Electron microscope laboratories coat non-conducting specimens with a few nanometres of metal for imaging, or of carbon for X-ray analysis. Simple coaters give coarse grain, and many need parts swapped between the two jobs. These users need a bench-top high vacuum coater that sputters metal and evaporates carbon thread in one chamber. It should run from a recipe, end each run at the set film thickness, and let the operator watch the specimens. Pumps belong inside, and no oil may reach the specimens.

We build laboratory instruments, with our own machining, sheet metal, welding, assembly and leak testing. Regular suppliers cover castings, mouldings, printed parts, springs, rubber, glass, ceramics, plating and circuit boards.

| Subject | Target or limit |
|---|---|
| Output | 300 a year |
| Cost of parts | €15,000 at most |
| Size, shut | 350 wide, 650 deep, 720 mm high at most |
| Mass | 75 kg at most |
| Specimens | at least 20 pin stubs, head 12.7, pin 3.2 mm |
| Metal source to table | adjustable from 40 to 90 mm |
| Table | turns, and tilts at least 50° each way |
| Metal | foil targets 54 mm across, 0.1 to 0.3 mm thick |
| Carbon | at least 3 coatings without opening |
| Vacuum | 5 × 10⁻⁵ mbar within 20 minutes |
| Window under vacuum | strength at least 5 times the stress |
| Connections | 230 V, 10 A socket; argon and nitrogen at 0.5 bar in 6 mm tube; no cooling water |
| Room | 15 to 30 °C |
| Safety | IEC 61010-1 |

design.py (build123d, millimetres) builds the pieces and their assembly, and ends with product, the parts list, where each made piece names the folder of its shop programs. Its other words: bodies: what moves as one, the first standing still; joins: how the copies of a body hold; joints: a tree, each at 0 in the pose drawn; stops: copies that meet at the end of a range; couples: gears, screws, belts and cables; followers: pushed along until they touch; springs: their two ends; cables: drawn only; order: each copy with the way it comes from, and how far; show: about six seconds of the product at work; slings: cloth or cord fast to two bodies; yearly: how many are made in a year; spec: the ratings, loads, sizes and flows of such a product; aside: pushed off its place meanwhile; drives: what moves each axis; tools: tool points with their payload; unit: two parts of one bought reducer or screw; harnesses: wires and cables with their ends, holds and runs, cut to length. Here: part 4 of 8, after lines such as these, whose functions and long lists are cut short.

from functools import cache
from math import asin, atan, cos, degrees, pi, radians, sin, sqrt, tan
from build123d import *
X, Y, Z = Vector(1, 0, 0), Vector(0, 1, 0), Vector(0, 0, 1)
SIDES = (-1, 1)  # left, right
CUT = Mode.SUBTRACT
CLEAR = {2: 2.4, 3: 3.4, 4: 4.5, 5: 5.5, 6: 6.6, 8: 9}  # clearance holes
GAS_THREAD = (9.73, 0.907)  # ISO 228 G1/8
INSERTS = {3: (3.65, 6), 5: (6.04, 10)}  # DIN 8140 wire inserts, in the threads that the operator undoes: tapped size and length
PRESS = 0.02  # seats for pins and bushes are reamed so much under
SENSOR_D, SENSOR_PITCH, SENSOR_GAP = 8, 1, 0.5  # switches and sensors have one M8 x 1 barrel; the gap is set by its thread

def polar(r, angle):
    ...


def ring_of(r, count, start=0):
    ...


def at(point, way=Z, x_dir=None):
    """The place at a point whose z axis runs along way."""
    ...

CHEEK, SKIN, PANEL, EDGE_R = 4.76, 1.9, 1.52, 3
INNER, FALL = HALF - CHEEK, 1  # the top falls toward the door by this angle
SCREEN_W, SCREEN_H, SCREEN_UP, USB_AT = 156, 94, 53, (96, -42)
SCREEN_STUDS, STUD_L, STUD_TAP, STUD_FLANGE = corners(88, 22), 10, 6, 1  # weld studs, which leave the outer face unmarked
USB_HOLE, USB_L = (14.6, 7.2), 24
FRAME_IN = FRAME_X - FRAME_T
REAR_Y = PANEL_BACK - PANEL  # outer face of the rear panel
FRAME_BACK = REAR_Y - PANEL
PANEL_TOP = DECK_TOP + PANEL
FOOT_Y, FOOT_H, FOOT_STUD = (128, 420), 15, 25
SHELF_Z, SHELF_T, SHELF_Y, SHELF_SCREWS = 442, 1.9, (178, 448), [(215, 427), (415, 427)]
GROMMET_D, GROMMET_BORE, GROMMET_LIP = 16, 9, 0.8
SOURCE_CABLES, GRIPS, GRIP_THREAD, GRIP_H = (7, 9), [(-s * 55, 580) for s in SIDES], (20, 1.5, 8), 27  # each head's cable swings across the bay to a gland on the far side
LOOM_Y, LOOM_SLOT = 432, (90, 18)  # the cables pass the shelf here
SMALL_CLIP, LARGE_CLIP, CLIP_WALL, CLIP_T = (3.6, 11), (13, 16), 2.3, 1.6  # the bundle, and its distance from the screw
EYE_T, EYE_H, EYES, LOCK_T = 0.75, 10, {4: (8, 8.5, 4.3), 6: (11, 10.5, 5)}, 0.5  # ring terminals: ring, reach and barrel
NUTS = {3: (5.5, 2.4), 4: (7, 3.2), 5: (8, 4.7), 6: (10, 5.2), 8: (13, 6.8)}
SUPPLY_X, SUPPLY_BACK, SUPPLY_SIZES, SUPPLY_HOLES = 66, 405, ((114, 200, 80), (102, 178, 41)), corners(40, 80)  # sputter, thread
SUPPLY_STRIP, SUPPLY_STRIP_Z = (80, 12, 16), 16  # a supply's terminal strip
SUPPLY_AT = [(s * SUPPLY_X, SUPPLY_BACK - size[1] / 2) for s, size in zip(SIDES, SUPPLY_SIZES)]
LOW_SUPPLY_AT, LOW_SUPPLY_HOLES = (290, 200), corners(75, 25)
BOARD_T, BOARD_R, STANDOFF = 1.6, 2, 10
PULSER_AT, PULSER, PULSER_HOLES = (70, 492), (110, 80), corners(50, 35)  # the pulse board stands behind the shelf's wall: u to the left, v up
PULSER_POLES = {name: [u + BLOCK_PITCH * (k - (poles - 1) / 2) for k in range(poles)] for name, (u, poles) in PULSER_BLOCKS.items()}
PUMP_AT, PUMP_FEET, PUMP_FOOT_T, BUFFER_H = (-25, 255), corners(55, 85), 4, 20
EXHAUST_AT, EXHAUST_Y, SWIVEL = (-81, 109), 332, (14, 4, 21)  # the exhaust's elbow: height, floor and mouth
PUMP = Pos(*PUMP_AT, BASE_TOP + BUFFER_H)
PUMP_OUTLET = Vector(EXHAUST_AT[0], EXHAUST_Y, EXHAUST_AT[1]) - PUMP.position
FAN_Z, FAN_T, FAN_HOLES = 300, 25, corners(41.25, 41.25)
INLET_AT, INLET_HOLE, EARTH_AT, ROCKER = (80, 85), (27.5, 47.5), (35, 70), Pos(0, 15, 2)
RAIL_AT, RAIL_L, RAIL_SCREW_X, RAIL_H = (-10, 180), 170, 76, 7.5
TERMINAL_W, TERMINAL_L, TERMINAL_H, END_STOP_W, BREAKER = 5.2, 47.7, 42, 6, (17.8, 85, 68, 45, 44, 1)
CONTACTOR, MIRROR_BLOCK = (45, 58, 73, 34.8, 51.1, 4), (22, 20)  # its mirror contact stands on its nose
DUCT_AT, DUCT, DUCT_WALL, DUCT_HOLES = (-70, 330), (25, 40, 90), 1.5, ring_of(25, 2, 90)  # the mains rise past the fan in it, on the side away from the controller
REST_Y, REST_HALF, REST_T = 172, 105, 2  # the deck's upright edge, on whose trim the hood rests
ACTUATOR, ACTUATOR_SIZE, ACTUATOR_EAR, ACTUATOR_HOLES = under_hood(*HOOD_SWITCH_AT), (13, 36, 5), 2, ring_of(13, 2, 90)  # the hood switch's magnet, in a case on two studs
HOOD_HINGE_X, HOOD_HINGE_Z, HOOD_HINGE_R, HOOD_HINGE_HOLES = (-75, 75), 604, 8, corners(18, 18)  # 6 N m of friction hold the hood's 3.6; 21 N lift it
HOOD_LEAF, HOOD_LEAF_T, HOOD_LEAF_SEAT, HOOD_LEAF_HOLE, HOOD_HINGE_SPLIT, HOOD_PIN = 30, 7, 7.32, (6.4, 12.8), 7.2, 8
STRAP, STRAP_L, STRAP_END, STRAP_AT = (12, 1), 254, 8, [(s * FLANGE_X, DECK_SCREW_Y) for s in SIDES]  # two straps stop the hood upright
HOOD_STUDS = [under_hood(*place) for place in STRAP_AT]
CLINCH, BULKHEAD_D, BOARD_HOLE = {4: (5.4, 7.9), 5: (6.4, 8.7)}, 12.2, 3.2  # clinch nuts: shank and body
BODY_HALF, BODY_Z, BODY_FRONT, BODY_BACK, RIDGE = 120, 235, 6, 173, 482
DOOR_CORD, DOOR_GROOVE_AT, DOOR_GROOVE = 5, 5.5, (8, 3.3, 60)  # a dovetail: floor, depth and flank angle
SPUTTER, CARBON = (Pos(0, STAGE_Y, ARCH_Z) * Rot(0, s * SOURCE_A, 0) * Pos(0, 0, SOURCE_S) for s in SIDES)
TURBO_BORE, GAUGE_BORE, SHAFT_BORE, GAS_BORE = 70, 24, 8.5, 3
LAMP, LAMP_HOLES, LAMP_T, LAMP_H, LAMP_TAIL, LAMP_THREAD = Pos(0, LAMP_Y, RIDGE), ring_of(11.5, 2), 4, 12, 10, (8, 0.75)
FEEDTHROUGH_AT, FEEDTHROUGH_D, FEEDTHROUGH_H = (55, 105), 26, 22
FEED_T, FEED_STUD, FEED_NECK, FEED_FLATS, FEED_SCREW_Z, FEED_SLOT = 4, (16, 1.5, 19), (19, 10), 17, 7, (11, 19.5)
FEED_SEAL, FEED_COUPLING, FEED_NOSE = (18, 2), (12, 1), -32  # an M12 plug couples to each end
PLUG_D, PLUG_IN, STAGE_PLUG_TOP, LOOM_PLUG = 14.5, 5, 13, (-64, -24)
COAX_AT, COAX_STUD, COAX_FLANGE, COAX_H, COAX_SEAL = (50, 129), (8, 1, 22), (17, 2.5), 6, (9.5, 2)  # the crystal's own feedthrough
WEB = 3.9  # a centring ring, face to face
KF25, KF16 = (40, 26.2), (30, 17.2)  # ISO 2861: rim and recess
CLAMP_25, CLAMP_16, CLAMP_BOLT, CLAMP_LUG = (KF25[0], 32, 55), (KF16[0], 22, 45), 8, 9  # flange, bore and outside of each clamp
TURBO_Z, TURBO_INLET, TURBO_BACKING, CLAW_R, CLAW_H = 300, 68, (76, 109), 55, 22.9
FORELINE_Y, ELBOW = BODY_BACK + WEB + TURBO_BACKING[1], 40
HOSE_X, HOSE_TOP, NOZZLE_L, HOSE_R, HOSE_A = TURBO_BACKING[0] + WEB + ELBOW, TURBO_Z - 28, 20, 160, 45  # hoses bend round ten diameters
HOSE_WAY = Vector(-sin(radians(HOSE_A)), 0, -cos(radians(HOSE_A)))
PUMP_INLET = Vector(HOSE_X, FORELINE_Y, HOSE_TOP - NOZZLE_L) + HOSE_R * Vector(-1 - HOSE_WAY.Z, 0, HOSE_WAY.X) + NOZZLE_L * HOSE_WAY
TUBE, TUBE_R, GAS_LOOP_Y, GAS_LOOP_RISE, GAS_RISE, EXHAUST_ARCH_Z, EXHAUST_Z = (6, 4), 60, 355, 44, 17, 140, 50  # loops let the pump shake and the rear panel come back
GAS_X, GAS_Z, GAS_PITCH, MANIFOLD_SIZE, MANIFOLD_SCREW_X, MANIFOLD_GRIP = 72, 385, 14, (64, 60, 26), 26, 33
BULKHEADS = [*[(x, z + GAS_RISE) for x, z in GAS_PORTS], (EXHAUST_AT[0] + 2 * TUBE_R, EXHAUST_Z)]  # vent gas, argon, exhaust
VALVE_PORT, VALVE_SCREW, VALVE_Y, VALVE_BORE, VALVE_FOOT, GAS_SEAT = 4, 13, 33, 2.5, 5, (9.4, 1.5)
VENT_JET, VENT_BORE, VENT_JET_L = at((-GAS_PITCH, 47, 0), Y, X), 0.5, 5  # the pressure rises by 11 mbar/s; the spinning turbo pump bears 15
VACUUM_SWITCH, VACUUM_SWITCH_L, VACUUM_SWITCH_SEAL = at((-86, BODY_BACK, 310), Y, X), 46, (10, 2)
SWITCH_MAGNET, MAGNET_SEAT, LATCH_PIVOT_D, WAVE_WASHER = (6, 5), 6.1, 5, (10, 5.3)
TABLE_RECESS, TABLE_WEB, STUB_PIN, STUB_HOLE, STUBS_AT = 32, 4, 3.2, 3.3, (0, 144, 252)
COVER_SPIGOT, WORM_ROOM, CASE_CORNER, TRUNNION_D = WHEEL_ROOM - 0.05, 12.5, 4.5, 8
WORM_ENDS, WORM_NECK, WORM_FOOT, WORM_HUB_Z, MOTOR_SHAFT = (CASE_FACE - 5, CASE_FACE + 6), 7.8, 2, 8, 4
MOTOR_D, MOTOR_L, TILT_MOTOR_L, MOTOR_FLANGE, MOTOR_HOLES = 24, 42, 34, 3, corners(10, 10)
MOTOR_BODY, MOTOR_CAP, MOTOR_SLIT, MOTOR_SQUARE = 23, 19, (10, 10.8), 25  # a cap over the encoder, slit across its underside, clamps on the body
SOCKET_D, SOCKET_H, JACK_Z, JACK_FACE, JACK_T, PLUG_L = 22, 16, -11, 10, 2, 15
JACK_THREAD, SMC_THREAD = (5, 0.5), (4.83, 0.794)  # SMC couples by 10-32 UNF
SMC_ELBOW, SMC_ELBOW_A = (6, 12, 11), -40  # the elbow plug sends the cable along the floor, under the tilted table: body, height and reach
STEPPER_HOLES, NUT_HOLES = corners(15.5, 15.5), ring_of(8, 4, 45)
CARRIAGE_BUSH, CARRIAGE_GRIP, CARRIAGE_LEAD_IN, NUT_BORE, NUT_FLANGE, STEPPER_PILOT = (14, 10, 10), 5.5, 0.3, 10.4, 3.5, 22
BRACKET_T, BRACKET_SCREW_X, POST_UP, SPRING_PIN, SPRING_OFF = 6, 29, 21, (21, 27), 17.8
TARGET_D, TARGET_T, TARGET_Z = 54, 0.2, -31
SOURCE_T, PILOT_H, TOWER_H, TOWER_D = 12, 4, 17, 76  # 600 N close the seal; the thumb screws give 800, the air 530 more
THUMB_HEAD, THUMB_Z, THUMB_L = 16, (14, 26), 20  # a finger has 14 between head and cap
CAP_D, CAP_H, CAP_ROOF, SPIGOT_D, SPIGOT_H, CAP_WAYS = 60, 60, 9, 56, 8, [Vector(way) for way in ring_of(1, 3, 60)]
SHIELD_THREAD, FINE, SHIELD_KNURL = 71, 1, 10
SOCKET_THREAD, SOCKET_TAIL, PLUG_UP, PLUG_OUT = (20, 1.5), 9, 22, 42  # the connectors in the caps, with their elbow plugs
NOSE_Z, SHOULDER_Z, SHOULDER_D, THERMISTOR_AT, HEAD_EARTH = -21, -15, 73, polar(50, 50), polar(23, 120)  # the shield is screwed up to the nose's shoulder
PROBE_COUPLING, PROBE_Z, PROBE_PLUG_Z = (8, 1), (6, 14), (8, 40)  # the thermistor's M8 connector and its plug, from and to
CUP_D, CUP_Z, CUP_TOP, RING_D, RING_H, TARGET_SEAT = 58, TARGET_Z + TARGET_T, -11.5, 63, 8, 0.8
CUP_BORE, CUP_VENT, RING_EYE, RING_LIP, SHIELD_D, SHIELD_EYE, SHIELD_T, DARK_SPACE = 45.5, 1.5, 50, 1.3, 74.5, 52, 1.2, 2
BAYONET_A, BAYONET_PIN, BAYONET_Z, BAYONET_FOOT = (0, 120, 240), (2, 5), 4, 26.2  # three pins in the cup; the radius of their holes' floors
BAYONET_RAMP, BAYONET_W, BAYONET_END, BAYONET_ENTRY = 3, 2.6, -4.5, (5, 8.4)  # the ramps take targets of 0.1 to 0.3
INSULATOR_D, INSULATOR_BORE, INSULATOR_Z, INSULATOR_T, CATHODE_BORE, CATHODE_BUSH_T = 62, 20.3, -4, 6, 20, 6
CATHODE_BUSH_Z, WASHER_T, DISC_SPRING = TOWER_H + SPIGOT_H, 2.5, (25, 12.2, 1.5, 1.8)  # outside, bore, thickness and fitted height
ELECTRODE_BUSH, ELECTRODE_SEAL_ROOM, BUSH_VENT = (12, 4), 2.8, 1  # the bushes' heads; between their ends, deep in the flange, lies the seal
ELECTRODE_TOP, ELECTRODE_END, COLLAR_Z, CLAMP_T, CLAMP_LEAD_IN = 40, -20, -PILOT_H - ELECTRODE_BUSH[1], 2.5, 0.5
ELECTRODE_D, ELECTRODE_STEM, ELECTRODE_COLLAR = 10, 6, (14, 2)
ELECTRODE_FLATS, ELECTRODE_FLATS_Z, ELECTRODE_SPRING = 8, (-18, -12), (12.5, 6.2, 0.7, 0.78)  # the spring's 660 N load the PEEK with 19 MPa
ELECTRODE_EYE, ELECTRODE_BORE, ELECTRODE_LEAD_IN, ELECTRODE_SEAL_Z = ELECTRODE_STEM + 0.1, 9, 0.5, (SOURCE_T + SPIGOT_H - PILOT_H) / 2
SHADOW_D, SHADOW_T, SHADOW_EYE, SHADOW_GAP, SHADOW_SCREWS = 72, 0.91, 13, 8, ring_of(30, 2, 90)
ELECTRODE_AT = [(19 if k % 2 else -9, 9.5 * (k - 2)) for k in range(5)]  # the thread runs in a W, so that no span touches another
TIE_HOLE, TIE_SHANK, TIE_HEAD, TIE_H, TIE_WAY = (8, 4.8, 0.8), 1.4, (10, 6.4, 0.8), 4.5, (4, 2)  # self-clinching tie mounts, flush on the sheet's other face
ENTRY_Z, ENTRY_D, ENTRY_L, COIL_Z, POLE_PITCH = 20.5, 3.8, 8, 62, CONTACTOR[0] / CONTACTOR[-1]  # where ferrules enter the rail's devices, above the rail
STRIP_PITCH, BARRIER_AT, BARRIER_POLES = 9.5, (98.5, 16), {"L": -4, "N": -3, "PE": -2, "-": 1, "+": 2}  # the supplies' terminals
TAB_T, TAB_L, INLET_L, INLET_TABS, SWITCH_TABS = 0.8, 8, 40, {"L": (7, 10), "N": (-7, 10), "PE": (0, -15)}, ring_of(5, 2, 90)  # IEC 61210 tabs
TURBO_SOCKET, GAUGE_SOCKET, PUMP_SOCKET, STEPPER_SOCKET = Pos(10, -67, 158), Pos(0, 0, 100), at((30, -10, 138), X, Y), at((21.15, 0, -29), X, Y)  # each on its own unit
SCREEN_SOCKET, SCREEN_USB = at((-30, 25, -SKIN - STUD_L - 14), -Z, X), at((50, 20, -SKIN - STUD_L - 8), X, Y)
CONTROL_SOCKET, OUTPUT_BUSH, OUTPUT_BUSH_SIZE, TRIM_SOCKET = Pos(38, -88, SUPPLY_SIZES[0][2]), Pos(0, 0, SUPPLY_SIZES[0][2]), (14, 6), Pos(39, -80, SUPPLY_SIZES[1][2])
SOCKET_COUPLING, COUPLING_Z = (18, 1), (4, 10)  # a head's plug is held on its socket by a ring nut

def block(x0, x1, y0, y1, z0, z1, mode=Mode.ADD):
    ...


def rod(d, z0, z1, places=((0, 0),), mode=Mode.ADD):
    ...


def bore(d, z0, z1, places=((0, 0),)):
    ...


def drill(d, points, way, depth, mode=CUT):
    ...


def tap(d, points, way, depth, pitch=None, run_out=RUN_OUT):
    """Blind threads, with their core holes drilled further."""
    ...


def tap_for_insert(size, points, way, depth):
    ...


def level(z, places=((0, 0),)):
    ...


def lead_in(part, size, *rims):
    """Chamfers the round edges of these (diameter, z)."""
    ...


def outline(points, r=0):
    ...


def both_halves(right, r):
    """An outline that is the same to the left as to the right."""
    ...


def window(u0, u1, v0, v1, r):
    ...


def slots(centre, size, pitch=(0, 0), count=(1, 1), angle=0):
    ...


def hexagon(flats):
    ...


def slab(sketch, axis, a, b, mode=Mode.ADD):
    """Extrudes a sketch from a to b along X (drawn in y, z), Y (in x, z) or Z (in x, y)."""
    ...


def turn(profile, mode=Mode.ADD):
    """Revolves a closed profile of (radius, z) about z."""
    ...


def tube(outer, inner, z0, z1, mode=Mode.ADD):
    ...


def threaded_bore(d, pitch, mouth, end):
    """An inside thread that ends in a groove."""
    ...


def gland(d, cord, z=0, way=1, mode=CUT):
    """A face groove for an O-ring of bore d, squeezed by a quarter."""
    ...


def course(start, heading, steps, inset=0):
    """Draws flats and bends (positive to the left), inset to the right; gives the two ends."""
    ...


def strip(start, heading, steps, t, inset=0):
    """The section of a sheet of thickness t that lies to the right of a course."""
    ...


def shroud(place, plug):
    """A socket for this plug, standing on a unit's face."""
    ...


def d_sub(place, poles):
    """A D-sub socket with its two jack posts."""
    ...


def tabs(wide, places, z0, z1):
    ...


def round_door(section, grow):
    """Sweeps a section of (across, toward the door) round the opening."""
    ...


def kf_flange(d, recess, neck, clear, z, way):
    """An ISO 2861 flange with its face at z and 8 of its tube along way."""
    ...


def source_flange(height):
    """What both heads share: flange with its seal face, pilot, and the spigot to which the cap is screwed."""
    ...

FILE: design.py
def bayonet_slot():
    """Seen from outside, about its pin: the way in from the rim, and the ramp that draws the ring onto the target."""
    (near, far), slope = BAYONET_ENTRY, tan(radians(BAYONET_RAMP))
    ramp = lambda u, down=0: (u, BAYONET_Z + BAYONET_PIN[0] / 2 + u * slope - down)
    return outline([(near, 2 * RING_H), ramp(near), ramp(BAYONET_END), ramp(BAYONET_END, BAYONET_W), ramp(far, BAYONET_W), (far, 2 * RING_H)], 1.2)


def make_target_ring():
    slot = bayonet_slot()
    with BuildPart() as part:
        tube(RING_D, RING_EYE, -RING_LIP, RING_H)
        bore(TARGET_D + 0.4, 0, RING_H)
        bore(CUP_D, TARGET_SEAT - TARGET_T, RING_H)
        lead_in(part, 0.5, (RING_D, -RING_LIP), (RING_D, RING_H), (CUP_D, RING_H), (RING_EYE, -RING_LIP))
        for a in BAYONET_A:
            extrude(Rot(0, 0, a) * (Plane.YZ * slot), RING_D, dir=polar(1, a), mode=CUT)
    return part.part


def make_dark_space_shield():
    """Its lower end is knurled, for the hand that takes it off."""
    floor = TARGET_Z - RING_LIP - DARK_SPACE
    face = floor - SHIELD_T
    with BuildPart() as part:
        tube(SHIELD_D, SHIELD_EYE, face, SHOULDER_Z)
        lead_in(part, 0.5, (SHIELD_D, face), (SHIELD_EYE, face))
        bore(RING_D + 2 * DARK_SPACE, floor, SHOULDER_Z)
        threaded_bore(SHIELD_THREAD, FINE, SHOULDER_Z, NOSE_Z - 2)
    return part.part


def make_source_cap():
    """Covers the terminals; it comes off only with a key, and straight, so that the leads aren't twisted."""
    with BuildPart() as part:
        rod(CAP_D, 0, CAP_H)
        bore(SPIGOT_D, 0, CAP_H - CAP_ROOF)
        lead_in(part, 2, (CAP_D, CAP_H))
        lead_in(part, 0.5, (SPIGOT_D, 0))
        bore(SOCKET_THREAD[0], 0, CAP_H)
        for way in CAP_WAYS:
            drill(CLEAR[3], [(0, 0, SPIGOT_H / 2)], way, CAP_D)
    return part.part


def make_carbon_flange():
    with BuildPart() as part:
        rims = source_flange(SOURCE_T)
        lead_in(part, 0.6, *rims)
        bore(ELECTRODE_BORE, -PILOT_H, SOURCE_T + SPIGOT_H, ELECTRODE_AT)
        lead_in(part, ELECTRODE_LEAD_IN, (ELECTRODE_BORE, -PILOT_H))
        tap_for_insert(3, level(-PILOT_H, SHADOW_SCREWS), Z, 8.5)
    return part.part


def make_electrode():
    with BuildPart() as part:
        rod(ELECTRODE_D, ELECTRODE_END, COLLAR_Z)
        rod(ELECTRODE_COLLAR[0], COLLAR_Z - ELECTRODE_COLLAR[1], COLLAR_Z)
        rod(ELECTRODE_STEM, COLLAR_Z, ELECTRODE_TOP)
        lead_in(part, 0.6, (ELECTRODE_STEM, ELECTRODE_TOP))
        tap_for_insert(3, level(ELECTRODE_END), Z, 7)
        for s in SIDES:
            block(-ELECTRODE_D, ELECTRODE_D, s * ELECTRODE_FLATS / 2, s * ELECTRODE_D, *ELECTRODE_FLATS_Z, CUT)  # a spanner holds it against nut and clamp screw
    return part.part


def make_electrode_bush():
    """One from each side of the flange; the cross hole pumps out the gap round the stem."""
    (head, high), d, end = ELECTRODE_BUSH, ELECTRODE_BORE - 0.05, ELECTRODE_SEAL_ROOM / 2 - ELECTRODE_SEAL_Z - PILOT_H
    with BuildPart() as part:
        rod(head, 0, high)
        rod(d, end, 0)
        bore(ELECTRODE_EYE, end, high)
        lead_in(part, 0.2, (d, end), (ELECTRODE_EYE, high))
        drill(BUSH_VENT, [(0, 0, high / 2)], X, head)
    return part.part


def make_shadow_shield():
    """Hangs between thread and feedthroughs without touching these, and comes off for cleaning."""
    with BuildPart() as part:
        rod(SHADOW_D, -SHADOW_T, 0)
        bore(SHADOW_EYE, -SHADOW_T, 0, ELECTRODE_AT)
        bore(CLEAR[3], -SHADOW_T, 0, SHADOW_SCREWS)
    return part.part


def make_thread_clamp():
    """A flat jaw with no stop: all of its screw's force crushes the thread, which is looped round the screw, on the electrode's end."""
    with BuildPart() as part:
        tube(ELECTRODE_D, CLEAR[3], -CLAMP_T, 0)
        lead_in(part, CLAMP_LEAD_IN, (ELECTRODE_D, 0))
    return part.part


# ---------------------------------------------------------------- bought: standard parts
KEY = {2: 1.5, 3: 2.5, 4: 3, 5: 4, 6: 5}
CAP_HEAD = {2: 3.8, 3: 5.5, 4: 7, 5: 8.5, 6: 10}


def make_cap_screw(d, length):  # ISO 4762
    with BuildPart() as part:
        rod(CAP_HEAD[d], 0, d)
        chamfer(part.edges().sort_by(Axis.Z)[-1], d / 10)
        rod(d, -length, 0)
        slab(hexagon(KEY[d]), Z, 0.45 * d, d, CUT)
    return part.part


def make_button_screw(d, length):  # ISO 7380
    with BuildPart() as part:
        turn([(0, -length), (d / 2, -length), (d / 2, 0), (0.95 * d, 0), (0.95 * d, 0.08 * d), (0.86 * d, 0.22 * d), (0.39 * d, 0.55 * d), (0, 0.55 * d)])
        slab(hexagon(0.62 * d), Z, 0.2 * d, d, CUT)
    return part.part


def make_countersunk_screw(d, length):  # ISO 10642
    with BuildPart() as part:
        turn([(0, -length), (d / 2, -length), (d / 2, -0.62 * d), (1.12 * d, 0), (0, 0)])
        slab(hexagon(0.62 * d), Z, -0.44 * d, 0, CUT)
    return part.part


def make_lobed_screw(d, length):  # ISO 14583
    with BuildPart() as socket:
        rod(0.94 * d, 0.4 * d, d)
        bore(0.4 * d, 0, d, ring_of(0.54 * d, 6))
    with BuildPart() as part:
        rod(1.87 * d, 0, 0.8 * d)
        fillet(part.edges().sort_by(Axis.Z)[-1], 0.3 * d)
        rod(d, -length, 0)
        add(socket.part, mode=CUT)
    return part.part


def make_hexagon_bolt(d, length, flats, head):  # ISO 4017
    with BuildPart() as part:
        slab(hexagon(flats), Z, 0, head)
        rod(d, -length, 0)
    return part.part


def make_set_screw(d, length):  # ISO 4026
    with BuildPart() as part:
        rod(d, -length, 0)
        chamfer(part.edges().sort_by(Axis.Z)[0], 0.12 * d)
        slab(hexagon(d / 2), Z, -d / 2, 0, CUT)
    return part.part


def make_vented_screw(kind, d, length):
    """Drilled along, so that a blind hole pumps out."""
    screw = kind(d, length)
    with BuildPart() as part:
        add(screw)
        bore(d / 4, -length, d)
    return part.part


def make_nut(d, flats, height):
    with BuildPart() as part:
        slab(hexagon(flats), Z, 0, height)
        bore(d, 0, height)
    return part.part


def make_lock_nut():  # ISO 10511 M4
    nut = make_nut(4, *NUTS[4])
    with BuildPart() as part:
        add(nut)
        turn([(2, NUTS[4][1]), (3.3, NUTS[4][1]), (2.8, 5), (2, 5)])
    return part.part


def make_clinch_nut(d):
    shank, body = CLINCH[d]
    with BuildPart() as part:
        tube(body, d, 0, 2)
        tube(shank, d, -0.9, 0)
    return part.part


def make_wire_insert(size):  # DIN 8140
    outer, length = INSERTS[size]
    with BuildPart() as part:
        tube(outer, size, -length, 0)
    return part.part


def make_o_ring(d, cord):
    with BuildPart() as part:
        Torus((d + cord) / 2, cord / 2)
    return part.part


def make_door_seal():
    with BuildSketch() as cord:
        Circle(DOOR_CORD / 2)
    return round_door(cord.sketch, DOOR_GROOVE_AT - 0.3)  # stretched onto the inner flank


def make_thumb_screw():
    neck, top = THUMB_Z
    with BuildPart() as part:
        rod(THUMB_HEAD, neck, top)
        bore(1.5, neck, top, ring_of(THUMB_HEAD / 2 + 0.3, 16))
        rod(10, 0, neck)
        rod(5, -THUMB_L, 0)
        slab(hexagon(KEY[5]), Z, top - 4, top, CUT)
    return part.part


def make_liner_screw():  # DIN 464 M4 x 8, vented
    with BuildPart() as part:
        rod(16, 6, 9.5)
        bore(1.2, 6, 9.5, ring_of(8.2, 24))
        rod(8, 0, 6)
        rod(4, -8, 0)
        bore(1, -8, 9.5)
    return part.part


def make_disc_spring(outer, inner, t, high):  # DIN 2093
    with BuildPart() as part:
        turn([(inner / 2, high - t), (outer / 2, 0), (outer / 2, t), (inner / 2, high)])
    return part.part


def make_latch_pivot():
    with BuildPart() as part:
        rod(4, -8, -2)
        rod(3, -2, 0)
        rod(LATCH_PIVOT_D, 0, 6)
        rod(9, 6, 10)
        slab(hexagon(2.5), Z, 8, 10, CUT)
    return part.part


def make_foot():
    with BuildPart() as part:
        rod(40, 0, 11)
        fillet(part.edges().filter_by(GeomType.CIRCLE), 2.5)
        slab(hexagon(14), Z, 11, FOOT_H)
        rod(8, FOOT_H, FOOT_H + FOOT_STUD)
    return part.part


def make_rubber_buffer():
    with BuildPart() as part:
        rod(20, 0, BUFFER_H)
        rod(6, -6, 0)
        bore(6, BUFFER_H - 7, BUFFER_H)
    return part.part


def make_grommet(t):
    """Pushed in from one side, until its tapered lip springs out behind the sheet."""
    r, way = GROMMET_D / 2, GROMMET_BORE / 2
    with BuildPart() as part:
        turn([(way, -2), (r + 2.5, -2), (r + 2.5, 0), (r, 0), (r, t), (r + GROMMET_LIP, t), (r - 1, t + 3), (way, t + 3)])
    return part.part


def make_cable_gland(cable_d):  # EN 62444
    with BuildPart() as part:
        rod(GRIP_THREAD[0], -GRIP_THREAD[2], 12)
        rod(23, 10, GRIP_H)
        fillet(part.edges().sort_by(Axis.Z)[-1], 5)
        for low, high in ((0, 5), (10, 19)):
            slab(hexagon(25), Z, low, high)
        bore(14, -GRIP_THREAD[2], GRIP_H - 10)
        bore(cable_d, 0, GRIP_H)
    return part.part


def make_oval_grommet():
    oval = lambda grow: slots((0, 0), [size + grow for size in LOOM_SLOT])
    with BuildPart() as part:
        for grow, z0, z1 in ((2 * GROMMET_LIP, -1.5, 0), (0, 0, SHELF_T), (5, SHELF_T, SHELF_T + 1.5)):
            slab(oval(grow), Z, z0, z1)
        slab(oval(-4), Z, -2, SHELF_T + 2, CUT)
    return part.part


def make_cable_clip(d, reach):
    r = d / 2 + CLIP_WALL
    with BuildPart() as part:
        drill(2 * r, [(-reach, -7.2, r)], Y, 14.4, Mode.ADD)
        slab(window(1 - reach, 6, -6, 6, 2), Z, 0, CLIP_T)
        drill(d, [(-reach, -8, r)], Y, 16)
        bore(5.3, 0, CLIP_T)
    return part.part


def make_tie_mount():
    with BuildPart() as part:
        for size, height in (([v + PRESS for v in TIE_HOLE], -TIE_SHANK), (TIE_HEAD, TIE_H)):
            with BuildSketch():
                RectangleRounded(*size)
            extrude(amount=height)
        chamfer(part.edges().group_by(Axis.Z)[0] + part.edges().group_by(Axis.Z)[-1], 0.4)
        block(-TIE_WAY[0] / 2, TIE_WAY[0] / 2, -TIE_HEAD[1], TIE_HEAD[1], 1, 1 + TIE_WAY[1], CUT)
    return part.part


def make_ring_terminal(size):
    ring, reach, barrel = EYES[size]
    with BuildPart() as part:
        rod(ring, 0, EYE_T)
        block(0, reach, -2, 2, 0, EYE_T)
        rod(barrel, 0, EYE_H, [(reach, 0)])
        bore(size + 0.3, 0, EYE_T)
    return part.part


def make_tapped_weld_stud():  # ISO 13918 IT
    with BuildPart() as part:
        rod(6.5, 0, STUD_FLANGE)
        rod(5, 0, STUD_L)
        tap(3, level(STUD_L), -Z, STUD_TAP)
    return part.part


def make_weld_stud():  # ISO 13918 PT
    with BuildPart() as part:
        rod(5.5, 0, STUD_FLANGE)
        rod(4, 0, STUD_L)
    return part.part


def make_hood_rest():
    with BuildPart() as part:
        slab(window(-1.5, PANEL + 1.5, -8, REST_T, 1), X, -REST_HALF, REST_HALF)
        block(-REST_HALF, REST_HALF, 0, PANEL, -8, 0, CUT)
    return part.part

def make_check_strap():
    """Lies folded under the shut hood, and is taut when this stands upright."""
    (wide, t), high = STRAP, HOOD_STUDS[0].position.Z - STUD_FLANGE - PANEL_TOP
    run = (STRAP_L - pi * high / 2) / 2
    r = (high + run * sin(radians(FALL))) / 2
    with BuildPart() as part:
        slab(strip((-STRAP_END, 0), 0, [STRAP_END + run, (r, 180 + FALL), run + STRAP_END], -t), X, -wide / 2, wide / 2)
        bore(CLEAR[4], 0, high + t)
    return part.part


def hood_hinge_leaf(side, start, end):
    """The pin runs along y; the leaf lies to one side on z = 0, and has its barrel from start to end."""
    r, (hole, sink) = HOOD_HINGE_R, HOOD_LEAF_HOLE
    with BuildPart() as part:
        block(side * (r + 0.3), side * HOOD_LEAF, -HOOD_LEAF, HOOD_LEAF, 0, HOOD_LEAF_T)
        fillet(part.edges().filter_by(Axis.Z).sort_by(lambda e: side * e.center().X)[-2:], 3)
        chamfer(part.faces().sort_by(Axis.Z)[-1].edges().sort_by(lambda e: side * e.center().X)[1:], 0.6)
        block(0, side * (r + 0.4), start, end, 0, HOOD_LEAF_T)
        drill(2 * r, [(0, start, r)], Y, end - start, Mode.ADD)
        drill(HOOD_PIN + 0.04, [(0, start, r)], Y, end - start)
        with Locations(*[(u, v, HOOD_LEAF_T) for u, v in HOOD_HINGE_HOLES if u * side > 0]):
            CounterSinkHole(hole / 2, sink / 2, counter_sink_angle=90)
    return part.part


def make_hood_hinge_base():
    return hood_hinge_leaf(-1, -HOOD_LEAF, HOOD_HINGE_SPLIT)


def make_hood_hinge_pin():
    with BuildPart() as part:
        drill(HOOD_PIN, [(0, 0.5 - HOOD_LEAF, HOOD_HINGE_R)], Y, 2 * HOOD_LEAF - 1, Mode.ADD)
    return part.part


def make_hood_hinge_flap():
    return hood_hinge_leaf(1, HOOD_HINGE_SPLIT + 0.2, HOOD_LEAF)


def make_stub():
    with BuildPart() as part:
        rod(25, 0, 3.2)
        tube(26, 23, 1.1, 2.1, CUT)
        rod(STUB_PIN, -7.5, 0)
    return part.part


# ---------------------------------------------------------------- bought: vacuum and gas
def make_turbo_case():
    with BuildPart() as part:
        turn([(TURBO_INLET / 2, 4.5), (35, 4.5), (35, 0), (47.5, 0), (47.5, 12), (38, 12), (38, 80), (TURBO_INLET / 2, 80)])  # ISO-K63
        tube(90, 80, 10, 12, CUT)
    return part.part


def make_turbo_foot():
    with BuildPart() as port:
        kf_flange(*KF16, 20, 16, 0, 1)
        rod(20, 8, 40)
    with BuildPart() as part:
        rod(97, 80, 160)
        block(-36, 36, -87.5, -30, 85, 158)  # drive electronics
        d_sub(TURBO_SOCKET, 15)
        with Locations(at((TURBO_BACKING[0], 0, TURBO_BACKING[1]), -X)):
            add(port.part)
            bore(16, 2.5, 56)
        bore(12, 80, TURBO_BACKING[1], [(26, 0)])
    return part.part


def make_turbo_rotor():
    with BuildPart() as part:
        rod(27, 12, 79.8)
        for row in range(3):
            with Locations(*[Rot(0, 0, 30 * k + 10 * row) * Pos(22.4, 0, 18 + 19 * row) * Rot(40, 0, 0) for k in range(12)]):
                Box(21, 7.5, 1.5)
    return part.part


def make_centring_ring(lip, clear, seat):
    with BuildPart() as part:
        tube(lip, clear, -4, 4)
        tube(seat, clear, -WEB / 2, WEB / 2)
    return part.part


def make_splinter_screen():
    """Keeps bits of thread and specimen out of the turbo pump, whose inlet its sprung rim grips; a coarse mesh."""
    with BuildPart() as part:
        with BuildSketch():
            for angle, count in ((0, (1, 13)), (90, (13, 1))):
                with GridLocations(5, 5, *count):
                    Rectangle(TURBO_INLET, 0.5, rotation=angle)
            Circle(TURBO_INLET / 2 - 0.2, mode=Mode.INTERSECT)
        extrude(amount=0.4)
        tube(TURBO_INLET + 0.04, TURBO_INLET - 0.8, 0, 5)
    return part.part


def make_claw():
    with BuildPart() as part:
        slab(outline([(-14.5, 13.9), (-11.8, 13.9), (-11.8, 16.2), (-6.7, 16.2), (-6.7, 0), (8, 0), (8, CLAW_H), (-14.5, CLAW_H)]), Y, -12, 12)
        bore(8.6, 0, CLAW_H)
    return part.part


def make_kf_clamp_half(flange, clear, outer, side):
    """Hinged at -x; the half at +y carries the swing bolt."""
    wide = lambda r: 4.97 + tan(radians(15)) * (flange / 2 - r)
    root, bolt, knuckle = flange / 2 + 1, outer / 2 + CLAMP_BOLT, -outer / 2 - 4
    with BuildPart() as part:
        rod(outer, -8, 8)
        block(0, bolt + 6, -CLAMP_LUG, CLAMP_LUG, -8, 8)
        rod(12, -8, 8, [(knuckle, 0)])
        turn([(0, -8), (clear / 2, -8), (clear / 2, -wide(clear / 2)), (root, -wide(root)), (root, wide(root)), (clear / 2, wide(clear / 2)), (clear / 2, 8), (0, 8)], CUT)
        block(0, outer, -1, 1, -8, 8, CUT)
        block(-outer, outer, 0, -side * outer, -8, 8, CUT)
        drill(5.2 - 0.2 * side, [(bolt, CLAMP_LUG + 3, 0)], -Y, 35, Mode.ADD if side > 0 else CUT)
    return part.part


def make_wing_nut():
    with BuildPart() as part:
        rod(11, 0, 7)
        slab(outline([(-5, 2), (5, 2), (12, 9), (12, 14), (7, 14), (4, 7), (-4, 7), (-7, 14), (-12, 14), (-12, 9)]), X, -1.5, 1.5)
        bore(5, 0, 14)
    return part.part


def make_gauge():
    with BuildPart() as part:
        kf_flange(*KF25, 28, 24, 0, 1)
        tube(28, 24, 8, 30)
        rod(63, 30, 100)
        d_sub(GAUGE_SOCKET, 9)
    return part.part


def pipe(start, heading, steps, outer, inner):
    """A tube along a course in x and z."""
    with BuildLine(mode=Mode.PRIVATE) as line:
        course(start, heading, steps)
    path = Plane.XZ * line.wire()
    with BuildSketch(Plane(origin=path @ 0, z_dir=path % 0)) as section:
        Circle(outer / 2)
        Circle(inner / 2, mode=CUT)
    sweep(section.sketch, path)


def make_foreline_elbow():
    drop = TURBO_Z - HOSE_TOP
    with BuildPart() as part:
        kf_flange(*KF16, 16, 8, 0, 1)
        pipe((0, 8), 90, [ELBOW - 28, (20, 90), drop - 20], 16, 8)
        pipe((-drop, ELBOW), 180, [NOZZLE_L], 10, 8)
    return part.part


def make_foreline_hose():
    with BuildPart() as part:
        pipe((HOSE_X, HOSE_TOP), -90, [NOZZLE_L, (HOSE_R, -HOSE_A), NOZZLE_L], 16, 10)
    return part.part


def hose(path):
    with BuildPart() as part:
        with BuildSketch(Plane(origin=path @ 0, z_dir=path % 0)):
            Circle(TUBE[0] / 2)
            Circle(TUBE[1] / 2, mode=CUT)
        sweep(path=path)
    return part.part


def make_gas_hose():
    """One slack turn, between the floors of its two push-in fittings."""
    far, back = (2 - 2 * TUBE_R, GAS_LOOP_Y, GAS_LOOP_RISE), (0, GAS_LOOP_Y, GAS_RISE)
    with BuildLine() as line:
        out = Line((0, BODY_BACK + MANIFOLD_SIZE[1] + 2, 0), (0, GAS_LOOP_Y, 0))
        TangentArc(out @ 1, far, tangent=Y)
        TangentArc(far, back, tangent=-Y)
        Line(back, (0, REAR_Y - 3, GAS_RISE))
    return hose(line.wire())


def make_exhaust_hose():
    """An arch from the pump's elbow, and down to the rear panel."""
    (x, z), y, (far, low) = EXHAUST_AT, EXHAUST_Y + SWIVEL[0], BULKHEADS[2]
    with BuildLine() as line:
        up = Line((x, y, z + SWIVEL[1]), (x, y, EXHAUST_ARCH_Z))
        down = Line((far, y, EXHAUST_ARCH_Z), (far, y, low + TUBE_R))
        out = Line((far, y + TUBE_R, low), (far, REAR_Y - 3, low))
        TangentArc(up @ 1, down @ 0, tangent=Z)
        TangentArc(down @ 1, out @ 0, tangent=-Z)
    return hose(line.wire())


def make_hose_clip():
    with BuildPart() as part:
        tube(17.4, 15.8, -4, 4)
        block(-5, 5, 8.2, 13, -4, 4)
    return part.part


def make_diaphragm_pump():
    inlet = PUMP_INLET - PUMP.position
    with BuildPart() as part:
        slab(window(-68, 68, -100, 100, 8), Z, 0, PUMP_FOOT_T)
        slab(window(-42, 42, -50, 72, 8), Z, PUMP_FOOT_T, 125)  # crankcase
        drill(84, [(0, -50, 62)], -Y, 60, Mode.ADD)  # motor
        drill(70, [(0, 72, 62)], Y, 30, Mode.ADD)
        for s in SIDES:
            for y in (-19, 41):
                slab(window(y - 28, y + 28, 28, 86, 8), X, s * 40, s * 71)  # heads
        block(-30, 30, -40, 50, 125, 150)  # drive electronics
        shroud(PUMP_SOCKET, "Micro-Fit 3")
        drill(18, [inlet], HOSE_WAY, 30, Mode.ADD)
        drill(10, [inlet], -HOSE_WAY, NOZZLE_L, Mode.ADD)
        drill(8, [inlet - NOZZLE_L * HOSE_WAY], HOSE_WAY, NOZZLE_L + 30)
        drill(16, [PUMP_OUTLET], -Y, 20, Mode.ADD)
        drill(GAS_THREAD[0], [PUMP_OUTLET], -Y, 8)
        bore(CLEAR[6], 0, PUMP_FOOT_T, PUMP_FEET)
    return part.part


def make_valve():
    with BuildPart() as part:
        slab(window(-10, 10, -17, 17, 3), Z, 0, VALVE_FOOT)
        rod(19, VALVE_FOOT, 34)
        block(-5, 5, -4, 4, 34, 37)
        bore(CLEAR[3], 0, VALVE_FOOT, ring_of(VALVE_SCREW, 2, 90))
        bore(VALVE_BORE, 0, 4, ring_of(VALVE_PORT, 2, 90))
        bore(5.4, 0, 0.75, ring_of(VALVE_PORT, 2, 90))  # O-ring seats
    return part.part


def make_relief_valve():
    with BuildPart() as part:
        rod(GAS_THREAD[0], -7, 0)
        slab(hexagon(14), Z, 0, 8)
        rod(13, 8, 22)
        bore(5, -7, 6)
    return part.part


def make_vent_jet():
    screw = make_cap_screw(4, VENT_JET_L)
    with BuildPart() as part:
        add(screw)
        bore(VENT_BORE, 0, 4)
        bore(2, -VENT_JET_L, 1)
    return part.part


def make_vacuum_switch():
    with BuildPart() as part:
        rod(GAS_THREAD[0], -8, 0)
        slab(hexagon(24), Z, 0, 22)
        rod(22, 22, VACUUM_SWITCH_L)
        tabs(4.8, SWITCH_TABS, VACUUM_SWITCH_L, VACUUM_SWITCH_L + TAB_L)
        bore(GAS_BORE, -8, 8)
        gland(*VACUUM_SWITCH_SEAL)
    return part.part


def make_feedthrough_body():
    (d, _, length), (neck, top) = FEED_STUD, FEED_NECK
    with BuildPart() as part:
        rod(FEEDTHROUGH_D, 0, FEED_T)
        rod(neck - 0.1, FEED_T, top)
        rod(d, -length, 0)
        rod(FEED_COUPLING[0], FEED_NOSE, -length)
        bore(FEED_COUPLING[0], top - PLUG_IN - 1, top)
        lead_in(part, 0.3, (neck - 0.1, top))
        gland(*FEED_SEAL)
        for s in SIDES:
            block(-neck, neck, s * FEED_FLATS / 2, s * neck, FEED_T, top, CUT)
    return part.part


def make_stage_plug():
    seat = FEED_NECK[1]
    with BuildPart() as part:
        rod(PLUG_D, seat, STAGE_PLUG_TOP)
        bore(1, seat, STAGE_PLUG_TOP, ring_of(PLUG_D / 2 + 0.2, 16))
        rod(FEED_COUPLING[0], seat - PLUG_IN, seat)
    return part.part


def make_loom_plug():
    tail, mouth = LOOM_PLUG
    with BuildPart() as part:
        rod(PLUG_D, tail, mouth)
        lead_in(part, 3, (PLUG_D, tail))
        bore(1, FEED_NOSE, mouth, ring_of(PLUG_D / 2 + 0.2, 16))
        bore(FEED_COUPLING[0], FEED_NOSE - 0.6, mouth)
    return part.part


def make_coaxial_feedthrough():  # SMC at both ends
    (d, _, length), (flange, t) = COAX_STUD, COAX_FLANGE
    with BuildPart() as part:
        rod(flange, 0, t)
        slab(hexagon(11), Z, t, COAX_H)
        rod(d, -length, 0)
        rod(SMC_THREAD[0], -length - 4, COAX_H + 4)
        gland(*COAX_SEAL)
    return part.part


def make_push_in_fitting():
    with BuildPart() as part:
        rod(GAS_THREAD[0], -6, 0)
        slab(hexagon(13), Z, 0, 5)
        rod(11.8, 5, 19)
        bore(4.5, -6, 19)
        bore(6, 2, 19)
    return part.part


def make_push_in_elbow():
    high, floor, mouth = SWIVEL
    with BuildPart() as part:
        rod(GAS_THREAD[0], -6, 0)
        slab(hexagon(13), Z, 0, 5)
        rod(12.8, 5, high + 7)
        drill(11.8, [(0, 0, high)], X, mouth, Mode.ADD)
        bore(5, -6, high + 3)
        drill(4.5, [(0, 0, high)], X, mouth)
        drill(TUBE[0], [(floor, 0, high)], X, mouth)
    return part.part


def make_bulkhead_union():
    with BuildPart() as part:
        rod(12, -18, 0)
        slab(hexagon(17), Z, 0, 4)
        rod(11.8, 4, 14)
        bore(4.5, -18, 14)
        bore(6, -18, -3)
        bore(6, -1, 14)
    return part.part


def make_lamp():
    with BuildPart() as part:
        slab(hexagon(11), Z, 0, 4)
        rod(LAMP_THREAD[0], -10, LAMP_TAIL)
    return part.part


def make_coaxial_jack():  # SMC
    with BuildPart() as part:
        rod(JACK_THREAD[0], -5, 0)
        slab(hexagon(7), Z, 0, JACK_T)
        rod(SMC_THREAD[0], JACK_T, JACK_T + 4)
        rod(1, -JACK_FACE - 0.5, -5)
    return part.part


def make_coaxial_plug():  # SMC
    with BuildPart() as part:
        slab(hexagon(7), Z, JACK_T, JACK_T + 7)
        rod(4, JACK_T + 7, PLUG_L)
        bore(SMC_THREAD[0], JACK_T, JACK_T + 4.6)
    return part.part


# ---------------------------------------------------------------- bought: drives and electrics
def make_coaxial_elbow():  # SMC
    side, high, reach = SMC_ELBOW
    with BuildPart() as part:
        slab(hexagon(7), Z, JACK_T, JACK_T + 7)
        block(-side / 2, side / 2, -side / 2, side / 2, JACK_T + 7, high + side / 2)
        drill(4, [(0, 0, high)], X, reach, Mode.ADD)
        bore(SMC_THREAD[0], JACK_T, JACK_T + 4.6)
    return part.part


def make_gear_motor_case(length):
    with BuildPart() as part:
        rod(MOTOR_D, -length, MOTOR_CAP - length)
        chamfer(part.edges().sort_by(Axis.Z)[0], 1)
        block(0, MOTOR_D, 0, MOTOR_D, *[z - length for z in MOTOR_SLIT], CUT)
        for way in (X, Y):
            drill(2, [(0, 0, sum(MOTOR_SLIT) / 2 - length)], way, MOTOR_D)  # the slit's ends
        rod(MOTOR_BODY, 1 - length, 0)
        with BuildSketch() as flange:
            Rectangle(MOTOR_SQUARE, MOTOR_SQUARE)
            chamfer(flange.vertices(), 1.5)
        extrude(amount=-MOTOR_FLANGE)
        rod(WORM_ROOM - 0.1, 0, 1.5)
        bore(CLEAR[2], -MOTOR_FLANGE, 0, MOTOR_HOLES)
        bore(MOTOR_SHAFT + 0.1, -8, 1.5)
    return part.part


def make_gear_motor_shaft():
    with BuildPart() as part:
        rod(MOTOR_SHAFT, -7.9, 20)
        block(1.5, 3, -3, 3, 3, 20, CUT)
    return part.part


def make_lift_motor():
    with BuildPart() as part:
        block(-21.15, 21.15, -21.15, 21.15, -34, 0)
        chamfer(part.edges().filter_by(Axis.Z), 4.5)
        rod(STEPPER_PILOT, 0, 2)
        shroud(STEPPER_SOCKET, "JST PH 6")
        bore(8.2, -7, 2)
        bore(3, -4.5, 0, STEPPER_HOLES)
    return part.part


def make_lift_screw():
    with BuildPart() as part:
        rod(8, -6.8, 100)
        chamfer(part.edges().sort_by(Axis.Z)[-1], 0.8)
    return part.part


def make_lift_nut():
    with BuildPart() as part:
        tube(NUT_BORE - 0.2, 8.1, -10, 5)
        tube(22, 8.1, 0, NUT_FLANGE)
        bore(3.5, 0, NUT_FLANGE, NUT_HOLES)
    return part.part


def make_barrel_switch(length, threaded):
    with BuildPart() as part:
        rod(SENSOR_D, -threaded, 0)
        rod(5, -length, -threaded)
    return part.part


def make_switch_actuator():
    wide, long, high = ACTUATOR_SIZE
    with BuildPart() as part:
        slab(slots((0, 0), (long, wide), angle=90), Z, 0, ACTUATOR_EAR)
        block(-wide / 2, wide / 2, -wide / 2, wide / 2, 0, high)
        bore(CLEAR[4], 0, high, ACTUATOR_HOLES)
    return part.part


def make_thermistor():
    with BuildPart() as part:
        rod(4, -6, 0)
        slab(hexagon(10), Z, 0, PROBE_Z[0])
        rod(PROBE_COUPLING[0], *PROBE_Z)
    return part.part


def make_thermistor_plug():  # IEC 61076-2-104, M8
    mouth, tail = PROBE_PLUG_Z
    with BuildPart() as part:
        rod(10, mouth, tail)
        lead_in(part, 2, (10, tail))
        bore(0.8, mouth, PROBE_Z[1], ring_of(5.2, 16))
        bore(PROBE_COUPLING[0], mouth, PROBE_Z[1] + 0.6)
    return part.part


def make_source_socket():
    with BuildPart() as part:
        rod(SOCKET_THREAD[0], -SOCKET_TAIL, 0)
        slab(hexagon(25), Z, 0, 3)
        rod(SOCKET_COUPLING[0], 3, COUPLING_Z[1])
    return part.part


def make_source_plug():
    mouth, floor = COUPLING_Z
    with BuildPart() as part:
        rod(23, mouth, PLUG_UP + 12)
        lead_in(part, 3, (23, PLUG_UP + 12))
        rod(26, mouth, floor + 1)  # its ring nut
        bore(SOCKET_COUPLING[0], mouth, floor + 0.6)
        drill(18, [(0, 0, PLUG_UP)], Y, PLUG_OUT, Mode.ADD)
        with BuildSketch(Plane.XZ.offset(2 - PLUG_OUT)), Locations((0, PLUG_UP)):
            RegularPolygon(10, 6, major_radius=False)  # its cable gland
        extrude(amount=8)
    return part.part


def source_supply(size, *strips):
    """The case. Terminal strips stand at the rear (1) and front (-1) end; the mains enter the rear one, under screws that are reached from above."""
    (w, length, height), (across, out, high) = size, SUPPLY_STRIP
    slab(window(-w / 2, w / 2, -length / 2, length / 2, 2), Z, 0, height)
    for s in strips:
        block(-across / 2, across / 2, s * length / 2, s * (length / 2 + out), SUPPLY_STRIP_Z - high / 2, SUPPLY_STRIP_Z + high / 2)
    for x in (-STRIP_PITCH, 0, STRIP_PITCH):
        drill(ENTRY_D, [(x, length / 2 + out, SUPPLY_STRIP_Z)], -Y, ENTRY_L)
        drill(4.5, [(x, length / 2 + out / 2, SUPPLY_STRIP_Z + high / 2)], -Z, 3)
    slab(slots((0, 0), (80, 4), (0, 10), (1, 15)), Z, height - 1, height, CUT)
    bore(4, 0, 8, SUPPLY_HOLES)


def make_sputter_supply():
    with BuildPart() as part:
        source_supply(SUPPLY_SIZES[0], 1)
        shroud(CONTROL_SOCKET, "pluggable 3.81 4")
        with Locations(OUTPUT_BUSH):  # its output cable is potted in here
            rod(OUTPUT_BUSH_SIZE[0], -1, OUTPUT_BUSH_SIZE[1])
    return part.part


def thread_outputs():
    """Plus and minus of the thread supply, in line with the pulse board's terminals."""
    return [(PULSER_AT[0] - u - SUPPLY_X, -(SUPPLY_SIZES[1][1] + SUPPLY_STRIP[1]) / 2, SUPPLY_STRIP_Z + SUPPLY_STRIP[2] / 2) for u in PULSER_POLES["supply"]]


def make_thread_supply():
    with BuildPart() as part:
        source_supply(SUPPLY_SIZES[1], *SIDES)
        shroud(TRIM_SOCKET, "JST XH 2")
        drill(5, thread_outputs(), -Z, 12)
    return part.part


def make_low_voltage_supply():
    with BuildPart() as part:
        block(-107.5, 107.5, -57.5, 57.5, 0, 30)
        block(90.5, 107.5, -57.5, 57.5, 8, 30, CUT)
        block(92, 105, -43.5, 43.5, 8, 22)  # a barrier strip of nine M3.5 terminals
        with GridLocations(0, STRIP_PITCH, 1, 9):
            block(93, 105, -4.1, 4.1, BARRIER_AT[1], 22, CUT)
        slab(slots((-10, 0), (80, 4), (10, 0), (15, 1), 90), Z, 29, 30, CUT)
        bore(4, 0, 4, LOW_SUPPLY_HOLES)
    return part.part


def make_fan_frame():
    with BuildPart() as part:
        slab(window(-46, 46, -46, 46, 5), Z, 0, FAN_T)
        bore(88.2, 0, FAN_T)
        rod(37, 0, 3)
        with PolarLocations(0, 2, 45, 180):
            block(-45, 45, -2, 2, 0, 3)
        rod(8, 3, 20)
        bore(4.3, 0, FAN_T, FAN_HOLES)
    return part.part


def make_fan_rotor():
    with BuildPart() as part:
        rod(37, 3.2, 24)
        with PolarLocations(29.5, 7), Locations(Pos(0, 0, 14) * Rot(45, 0, 0)):
            Box(26, 22, 1.2)
        bore(8.1, 3, 20.1)
    return part.part


def make_mains_inlet():
    with BuildPart() as part:
        slab(window(-15.5, 15.5, -25.75, 25.75, 2), Z, 0, 3)
        slab(window(-13.6, 13.6, -23.6, 23.6, 1), Z, -INLET_L, 0)
        tabs(6.3, INLET_TABS.values(), -INLET_L, -INLET_L - TAB_L)
        for s in SIDES:
            slab(outline([(s * 13.5, -PANEL), (s * 14.3, -PANEL), (s * 13.5, -8)]), Y, -5, 5)  # snaps
        slab(outline([(-12, -22), (12, -22), (12, -11), (7, -6), (-7, -6), (-12, -11)]), Z, -14, 3, CUT)
        for x, y in ((-7, -16), (0, -12), (7, -16)):
            block(x - 1, x + 1, y - 2, y + 2, -14, 0)
        block(-11, 11, -3, 5, 3, 3.6)  # fuse drawer
        with Locations(ROCKER):
            block(-10.5, 10.5, -6.1, 6.1, -6, 1, CUT)
            drill(2.1, [(0, -8, 0)], Y, 16)
    return part.part


def make_mains_rocker():
    with BuildPart() as part:
        slab(outline([(-8.5, -2), (8.5, -2), (8.5, 5), (0, 2.5), (-8.5, 2.5)]), Y, -6, 6)
        drill(2, [(0, -7.9, 0)], Y, 15.8, Mode.ADD)
    return part.part


def make_din_rail():  # EN 60715, 35 x 7.5
    right = [(13.5, 0), (13.5, RAIL_H - 1), (17.5, RAIL_H - 1), (17.5, RAIL_H), (12.5, RAIL_H), (12.5, 1)]
    with BuildPart() as part:
        slab(both_halves(right, 0), X, -RAIL_L / 2, RAIL_L / 2)
        bore(CLEAR[4], 0, 1, ring_of(RAIL_SCREW_X, 2))
    return part.part


def make_rail_device(w, h, d, nose, shoulder, poles, wired=True):
    across = [w * ((k + 0.5) / poles - 0.5) for k in range(poles)]
    with BuildPart() as part:
        block(-w / 2, w / 2, -h / 2, h / 2, -5.5, shoulder)
        block(-w / 2, w / 2, -nose / 2, nose / 2, shoulder, d)
        block(-w / 2, w / 2, -17.5, 17.5, -1, 0, CUT)
        block(-w / 2, w / 2, -16.8, 16.8, -5.5, -1, CUT)
        bore(3.5, shoulder - 4, shoulder, [(x, s * (h + nose) / 4) for x in across for s in SIDES])
        for s in SIDES * wired:
            drill(ENTRY_D, [(x, s * h / 2, ENTRY_Z) for x in across], -s * Y, ENTRY_L)
    return part.part


def make_contactor():
    body, (wide, high), (deep, nose) = make_rail_device(*CONTACTOR), MIRROR_BLOCK, CONTACTOR[2:4]
    with BuildPart() as part:
        add(body)
        block(-wide / 2, wide / 2, -nose / 2, nose / 2, deep, deep + high)
        drill(ENTRY_D, [(s * POLE_PITCH / 2, nose / 2, z) for s in SIDES for z in (COIL_Z, deep + high / 2)], -Y, ENTRY_L)  # A1 and A2; 21 and 22
    return part.part


def make_rail_terminal():
    body = make_rail_device(TERMINAL_W, TERMINAL_L, TERMINAL_H, 33.4, 31.5, 1)
    with BuildPart() as part:
        add(body)
        bore(2.5, TERMINAL_H - 16, TERMINAL_H)
    return part.part


def make_wiring_duct():
    half, high, end = DUCT[0] / 2, DUCT[1], DUCT[2] / 2
    with BuildPart() as part:
        slab(both_halves([(half, 0), (half, high), (half - DUCT_WALL, high), (half - DUCT_WALL, DUCT_WALL)], 0), Y, -end, end)
        for s in SIDES:
            block(s * (half - 0.6), s * half, -end, end, high - 5, high - 3, CUT)  # for the lid's hooks
        slab(slots((0, high), (2 * high - 16, 4), (10, 0), (8, 1), 90), X, -half, half, CUT)
        bore(CLEAR[4], 0, DUCT_WALL, DUCT_HOLES)
    return part.part


def make_duct_lid():
    half, end = DUCT[0] / 2, DUCT[2] / 2
    with BuildPart() as part:
        slab(both_halves([(half, 0), (half, -3), (half - 0.5, -3), (half, -5), (half + 1.2, -5), (half + 1.2, 1.2)], 0), Y, -end, end)
    return part.part


def make_terminal_bridge():
    with BuildPart() as part:
        block(-4.7, 4.7, -1.5, 1.5, 0, 4)
        rod(2.5, -15, 0, ring_of(TERMINAL_W / 2, 2))
    return part.part


def make_touch_screen():
    back = -SKIN - STUD_L
    with BuildPart() as part:
        slab(window(0.3 - SCREEN_W / 2, SCREEN_W / 2 - 0.3, 0.3 - SCREEN_H / 2, SCREEN_H / 2 - 0.3, 1), Z, -SKIN, -1.4)
        block(-82.5, 82.5, -50, 50, back, -SKIN)
        block(-93, 93, -28, 28, back - 1.5, back)
        block(-50, 50, -25, 40, back - 14, back)  # its computer
        shroud(SCREEN_SOCKET, "pluggable 3.81 5")
        with Locations(SCREEN_USB):
            block(-6.25, 6.25, -2.55, 2.55, -12, 0, CUT)  # USB type A
        bore(CLEAR[3], back - 1.5, back, SCREEN_STUDS)
    return part.part


def make_usb_socket():
    u, v = (size / 2 - 0.15 for size in USB_HOLE)
    with BuildPart() as part:
        slab(window(-u, u, -v, v, 0.5), Z, -USB_L, 0)
        slab(window(-u - 0.8, u + 0.8, -v - 0.8, v + 0.8, 0.5), Z, 0, 0.6)
        for s in SIDES:
            slab(outline([(s * (u - 0.1), -SKIN), (s * (u + 0.7), -SKIN), (s * (u - 0.1), -8)]), Y, -2, 2)  # snaps
        block(-6.25, 6.25, -2.55, 2.55, -8.4, 0.6, CUT)  # USB type A
        block(-5.5, 5.5, 0.2, 2, -8.4, 0)
    return part.part


# ---------------------------------------------------------------- places of the fasteners and seals
def on(frames, places, z, way=Z):
    """Places at height z in one frame or several."""
    return [frame * at((x, y, z), way) for frame in (frames if isinstance(frames, list) else [frames]) for x, y in places]


def flanks(x, places):
    """Places of (y, z) on both sides, facing out."""
    return [at((s * x, y, z), s * X) for s in SIDES for y, z in places]


def behind(y, places, way=Y):
    return [at((x, y, z), way) for x, z in places]


HERE, MIDDLE = Location(), [(0, 0)]
HOOD_HINGES = [at((x, REAR_Y, HOOD_HINGE_Z), Y, Z) for x in HOOD_HINGE_X]
FAN = at((0, FRAME_BACK, FAN_Z), -Y, X)
RAIL = at((RAIL_AT[0], FRAME_BACK, RAIL_AT[1]), -Y, X)
RISER = at((DUCT_AT[0], FRAME_BACK, DUCT_AT[1]), -Y, X)
INLET = at((INLET_AT[0], REAR_Y, INLET_AT[1]), Y, -X)
LOW_SUPPLY = at((-FRAME_IN, *LOW_SUPPLY_AT), X, Y)

SUPPLIES = [Pos(x, y, SHELF_Z) for x, y in SUPPLY_AT]
PULSE_BOARD = at((PULSER_AT[0], SHELF_Y[0] + SHELF_T + STANDOFF, PULSER_AT[1]), Y, -X)
CABLE_GLANDS = [at((x, SHELF_Y[0] + SHELF_T, z), Y, X) for x, z in GRIPS]
SOURCE_SOCKETS = [head * Pos(0, 0, z + CAP_H) * Rot(0, 0, s * 90) for s, head, z in zip(SIDES, (SPUTTER, CARBON), (TOWER_H, SOURCE_T))]
SPRING_POSTS, CATHODE_WASHER = [(s * SPRING_PIN[0], SPRING_PIN[1]) for s in SIDES], SPUTTER * Pos(0, 0, CATHODE_BUSH_Z + CATHODE_BUSH_T)
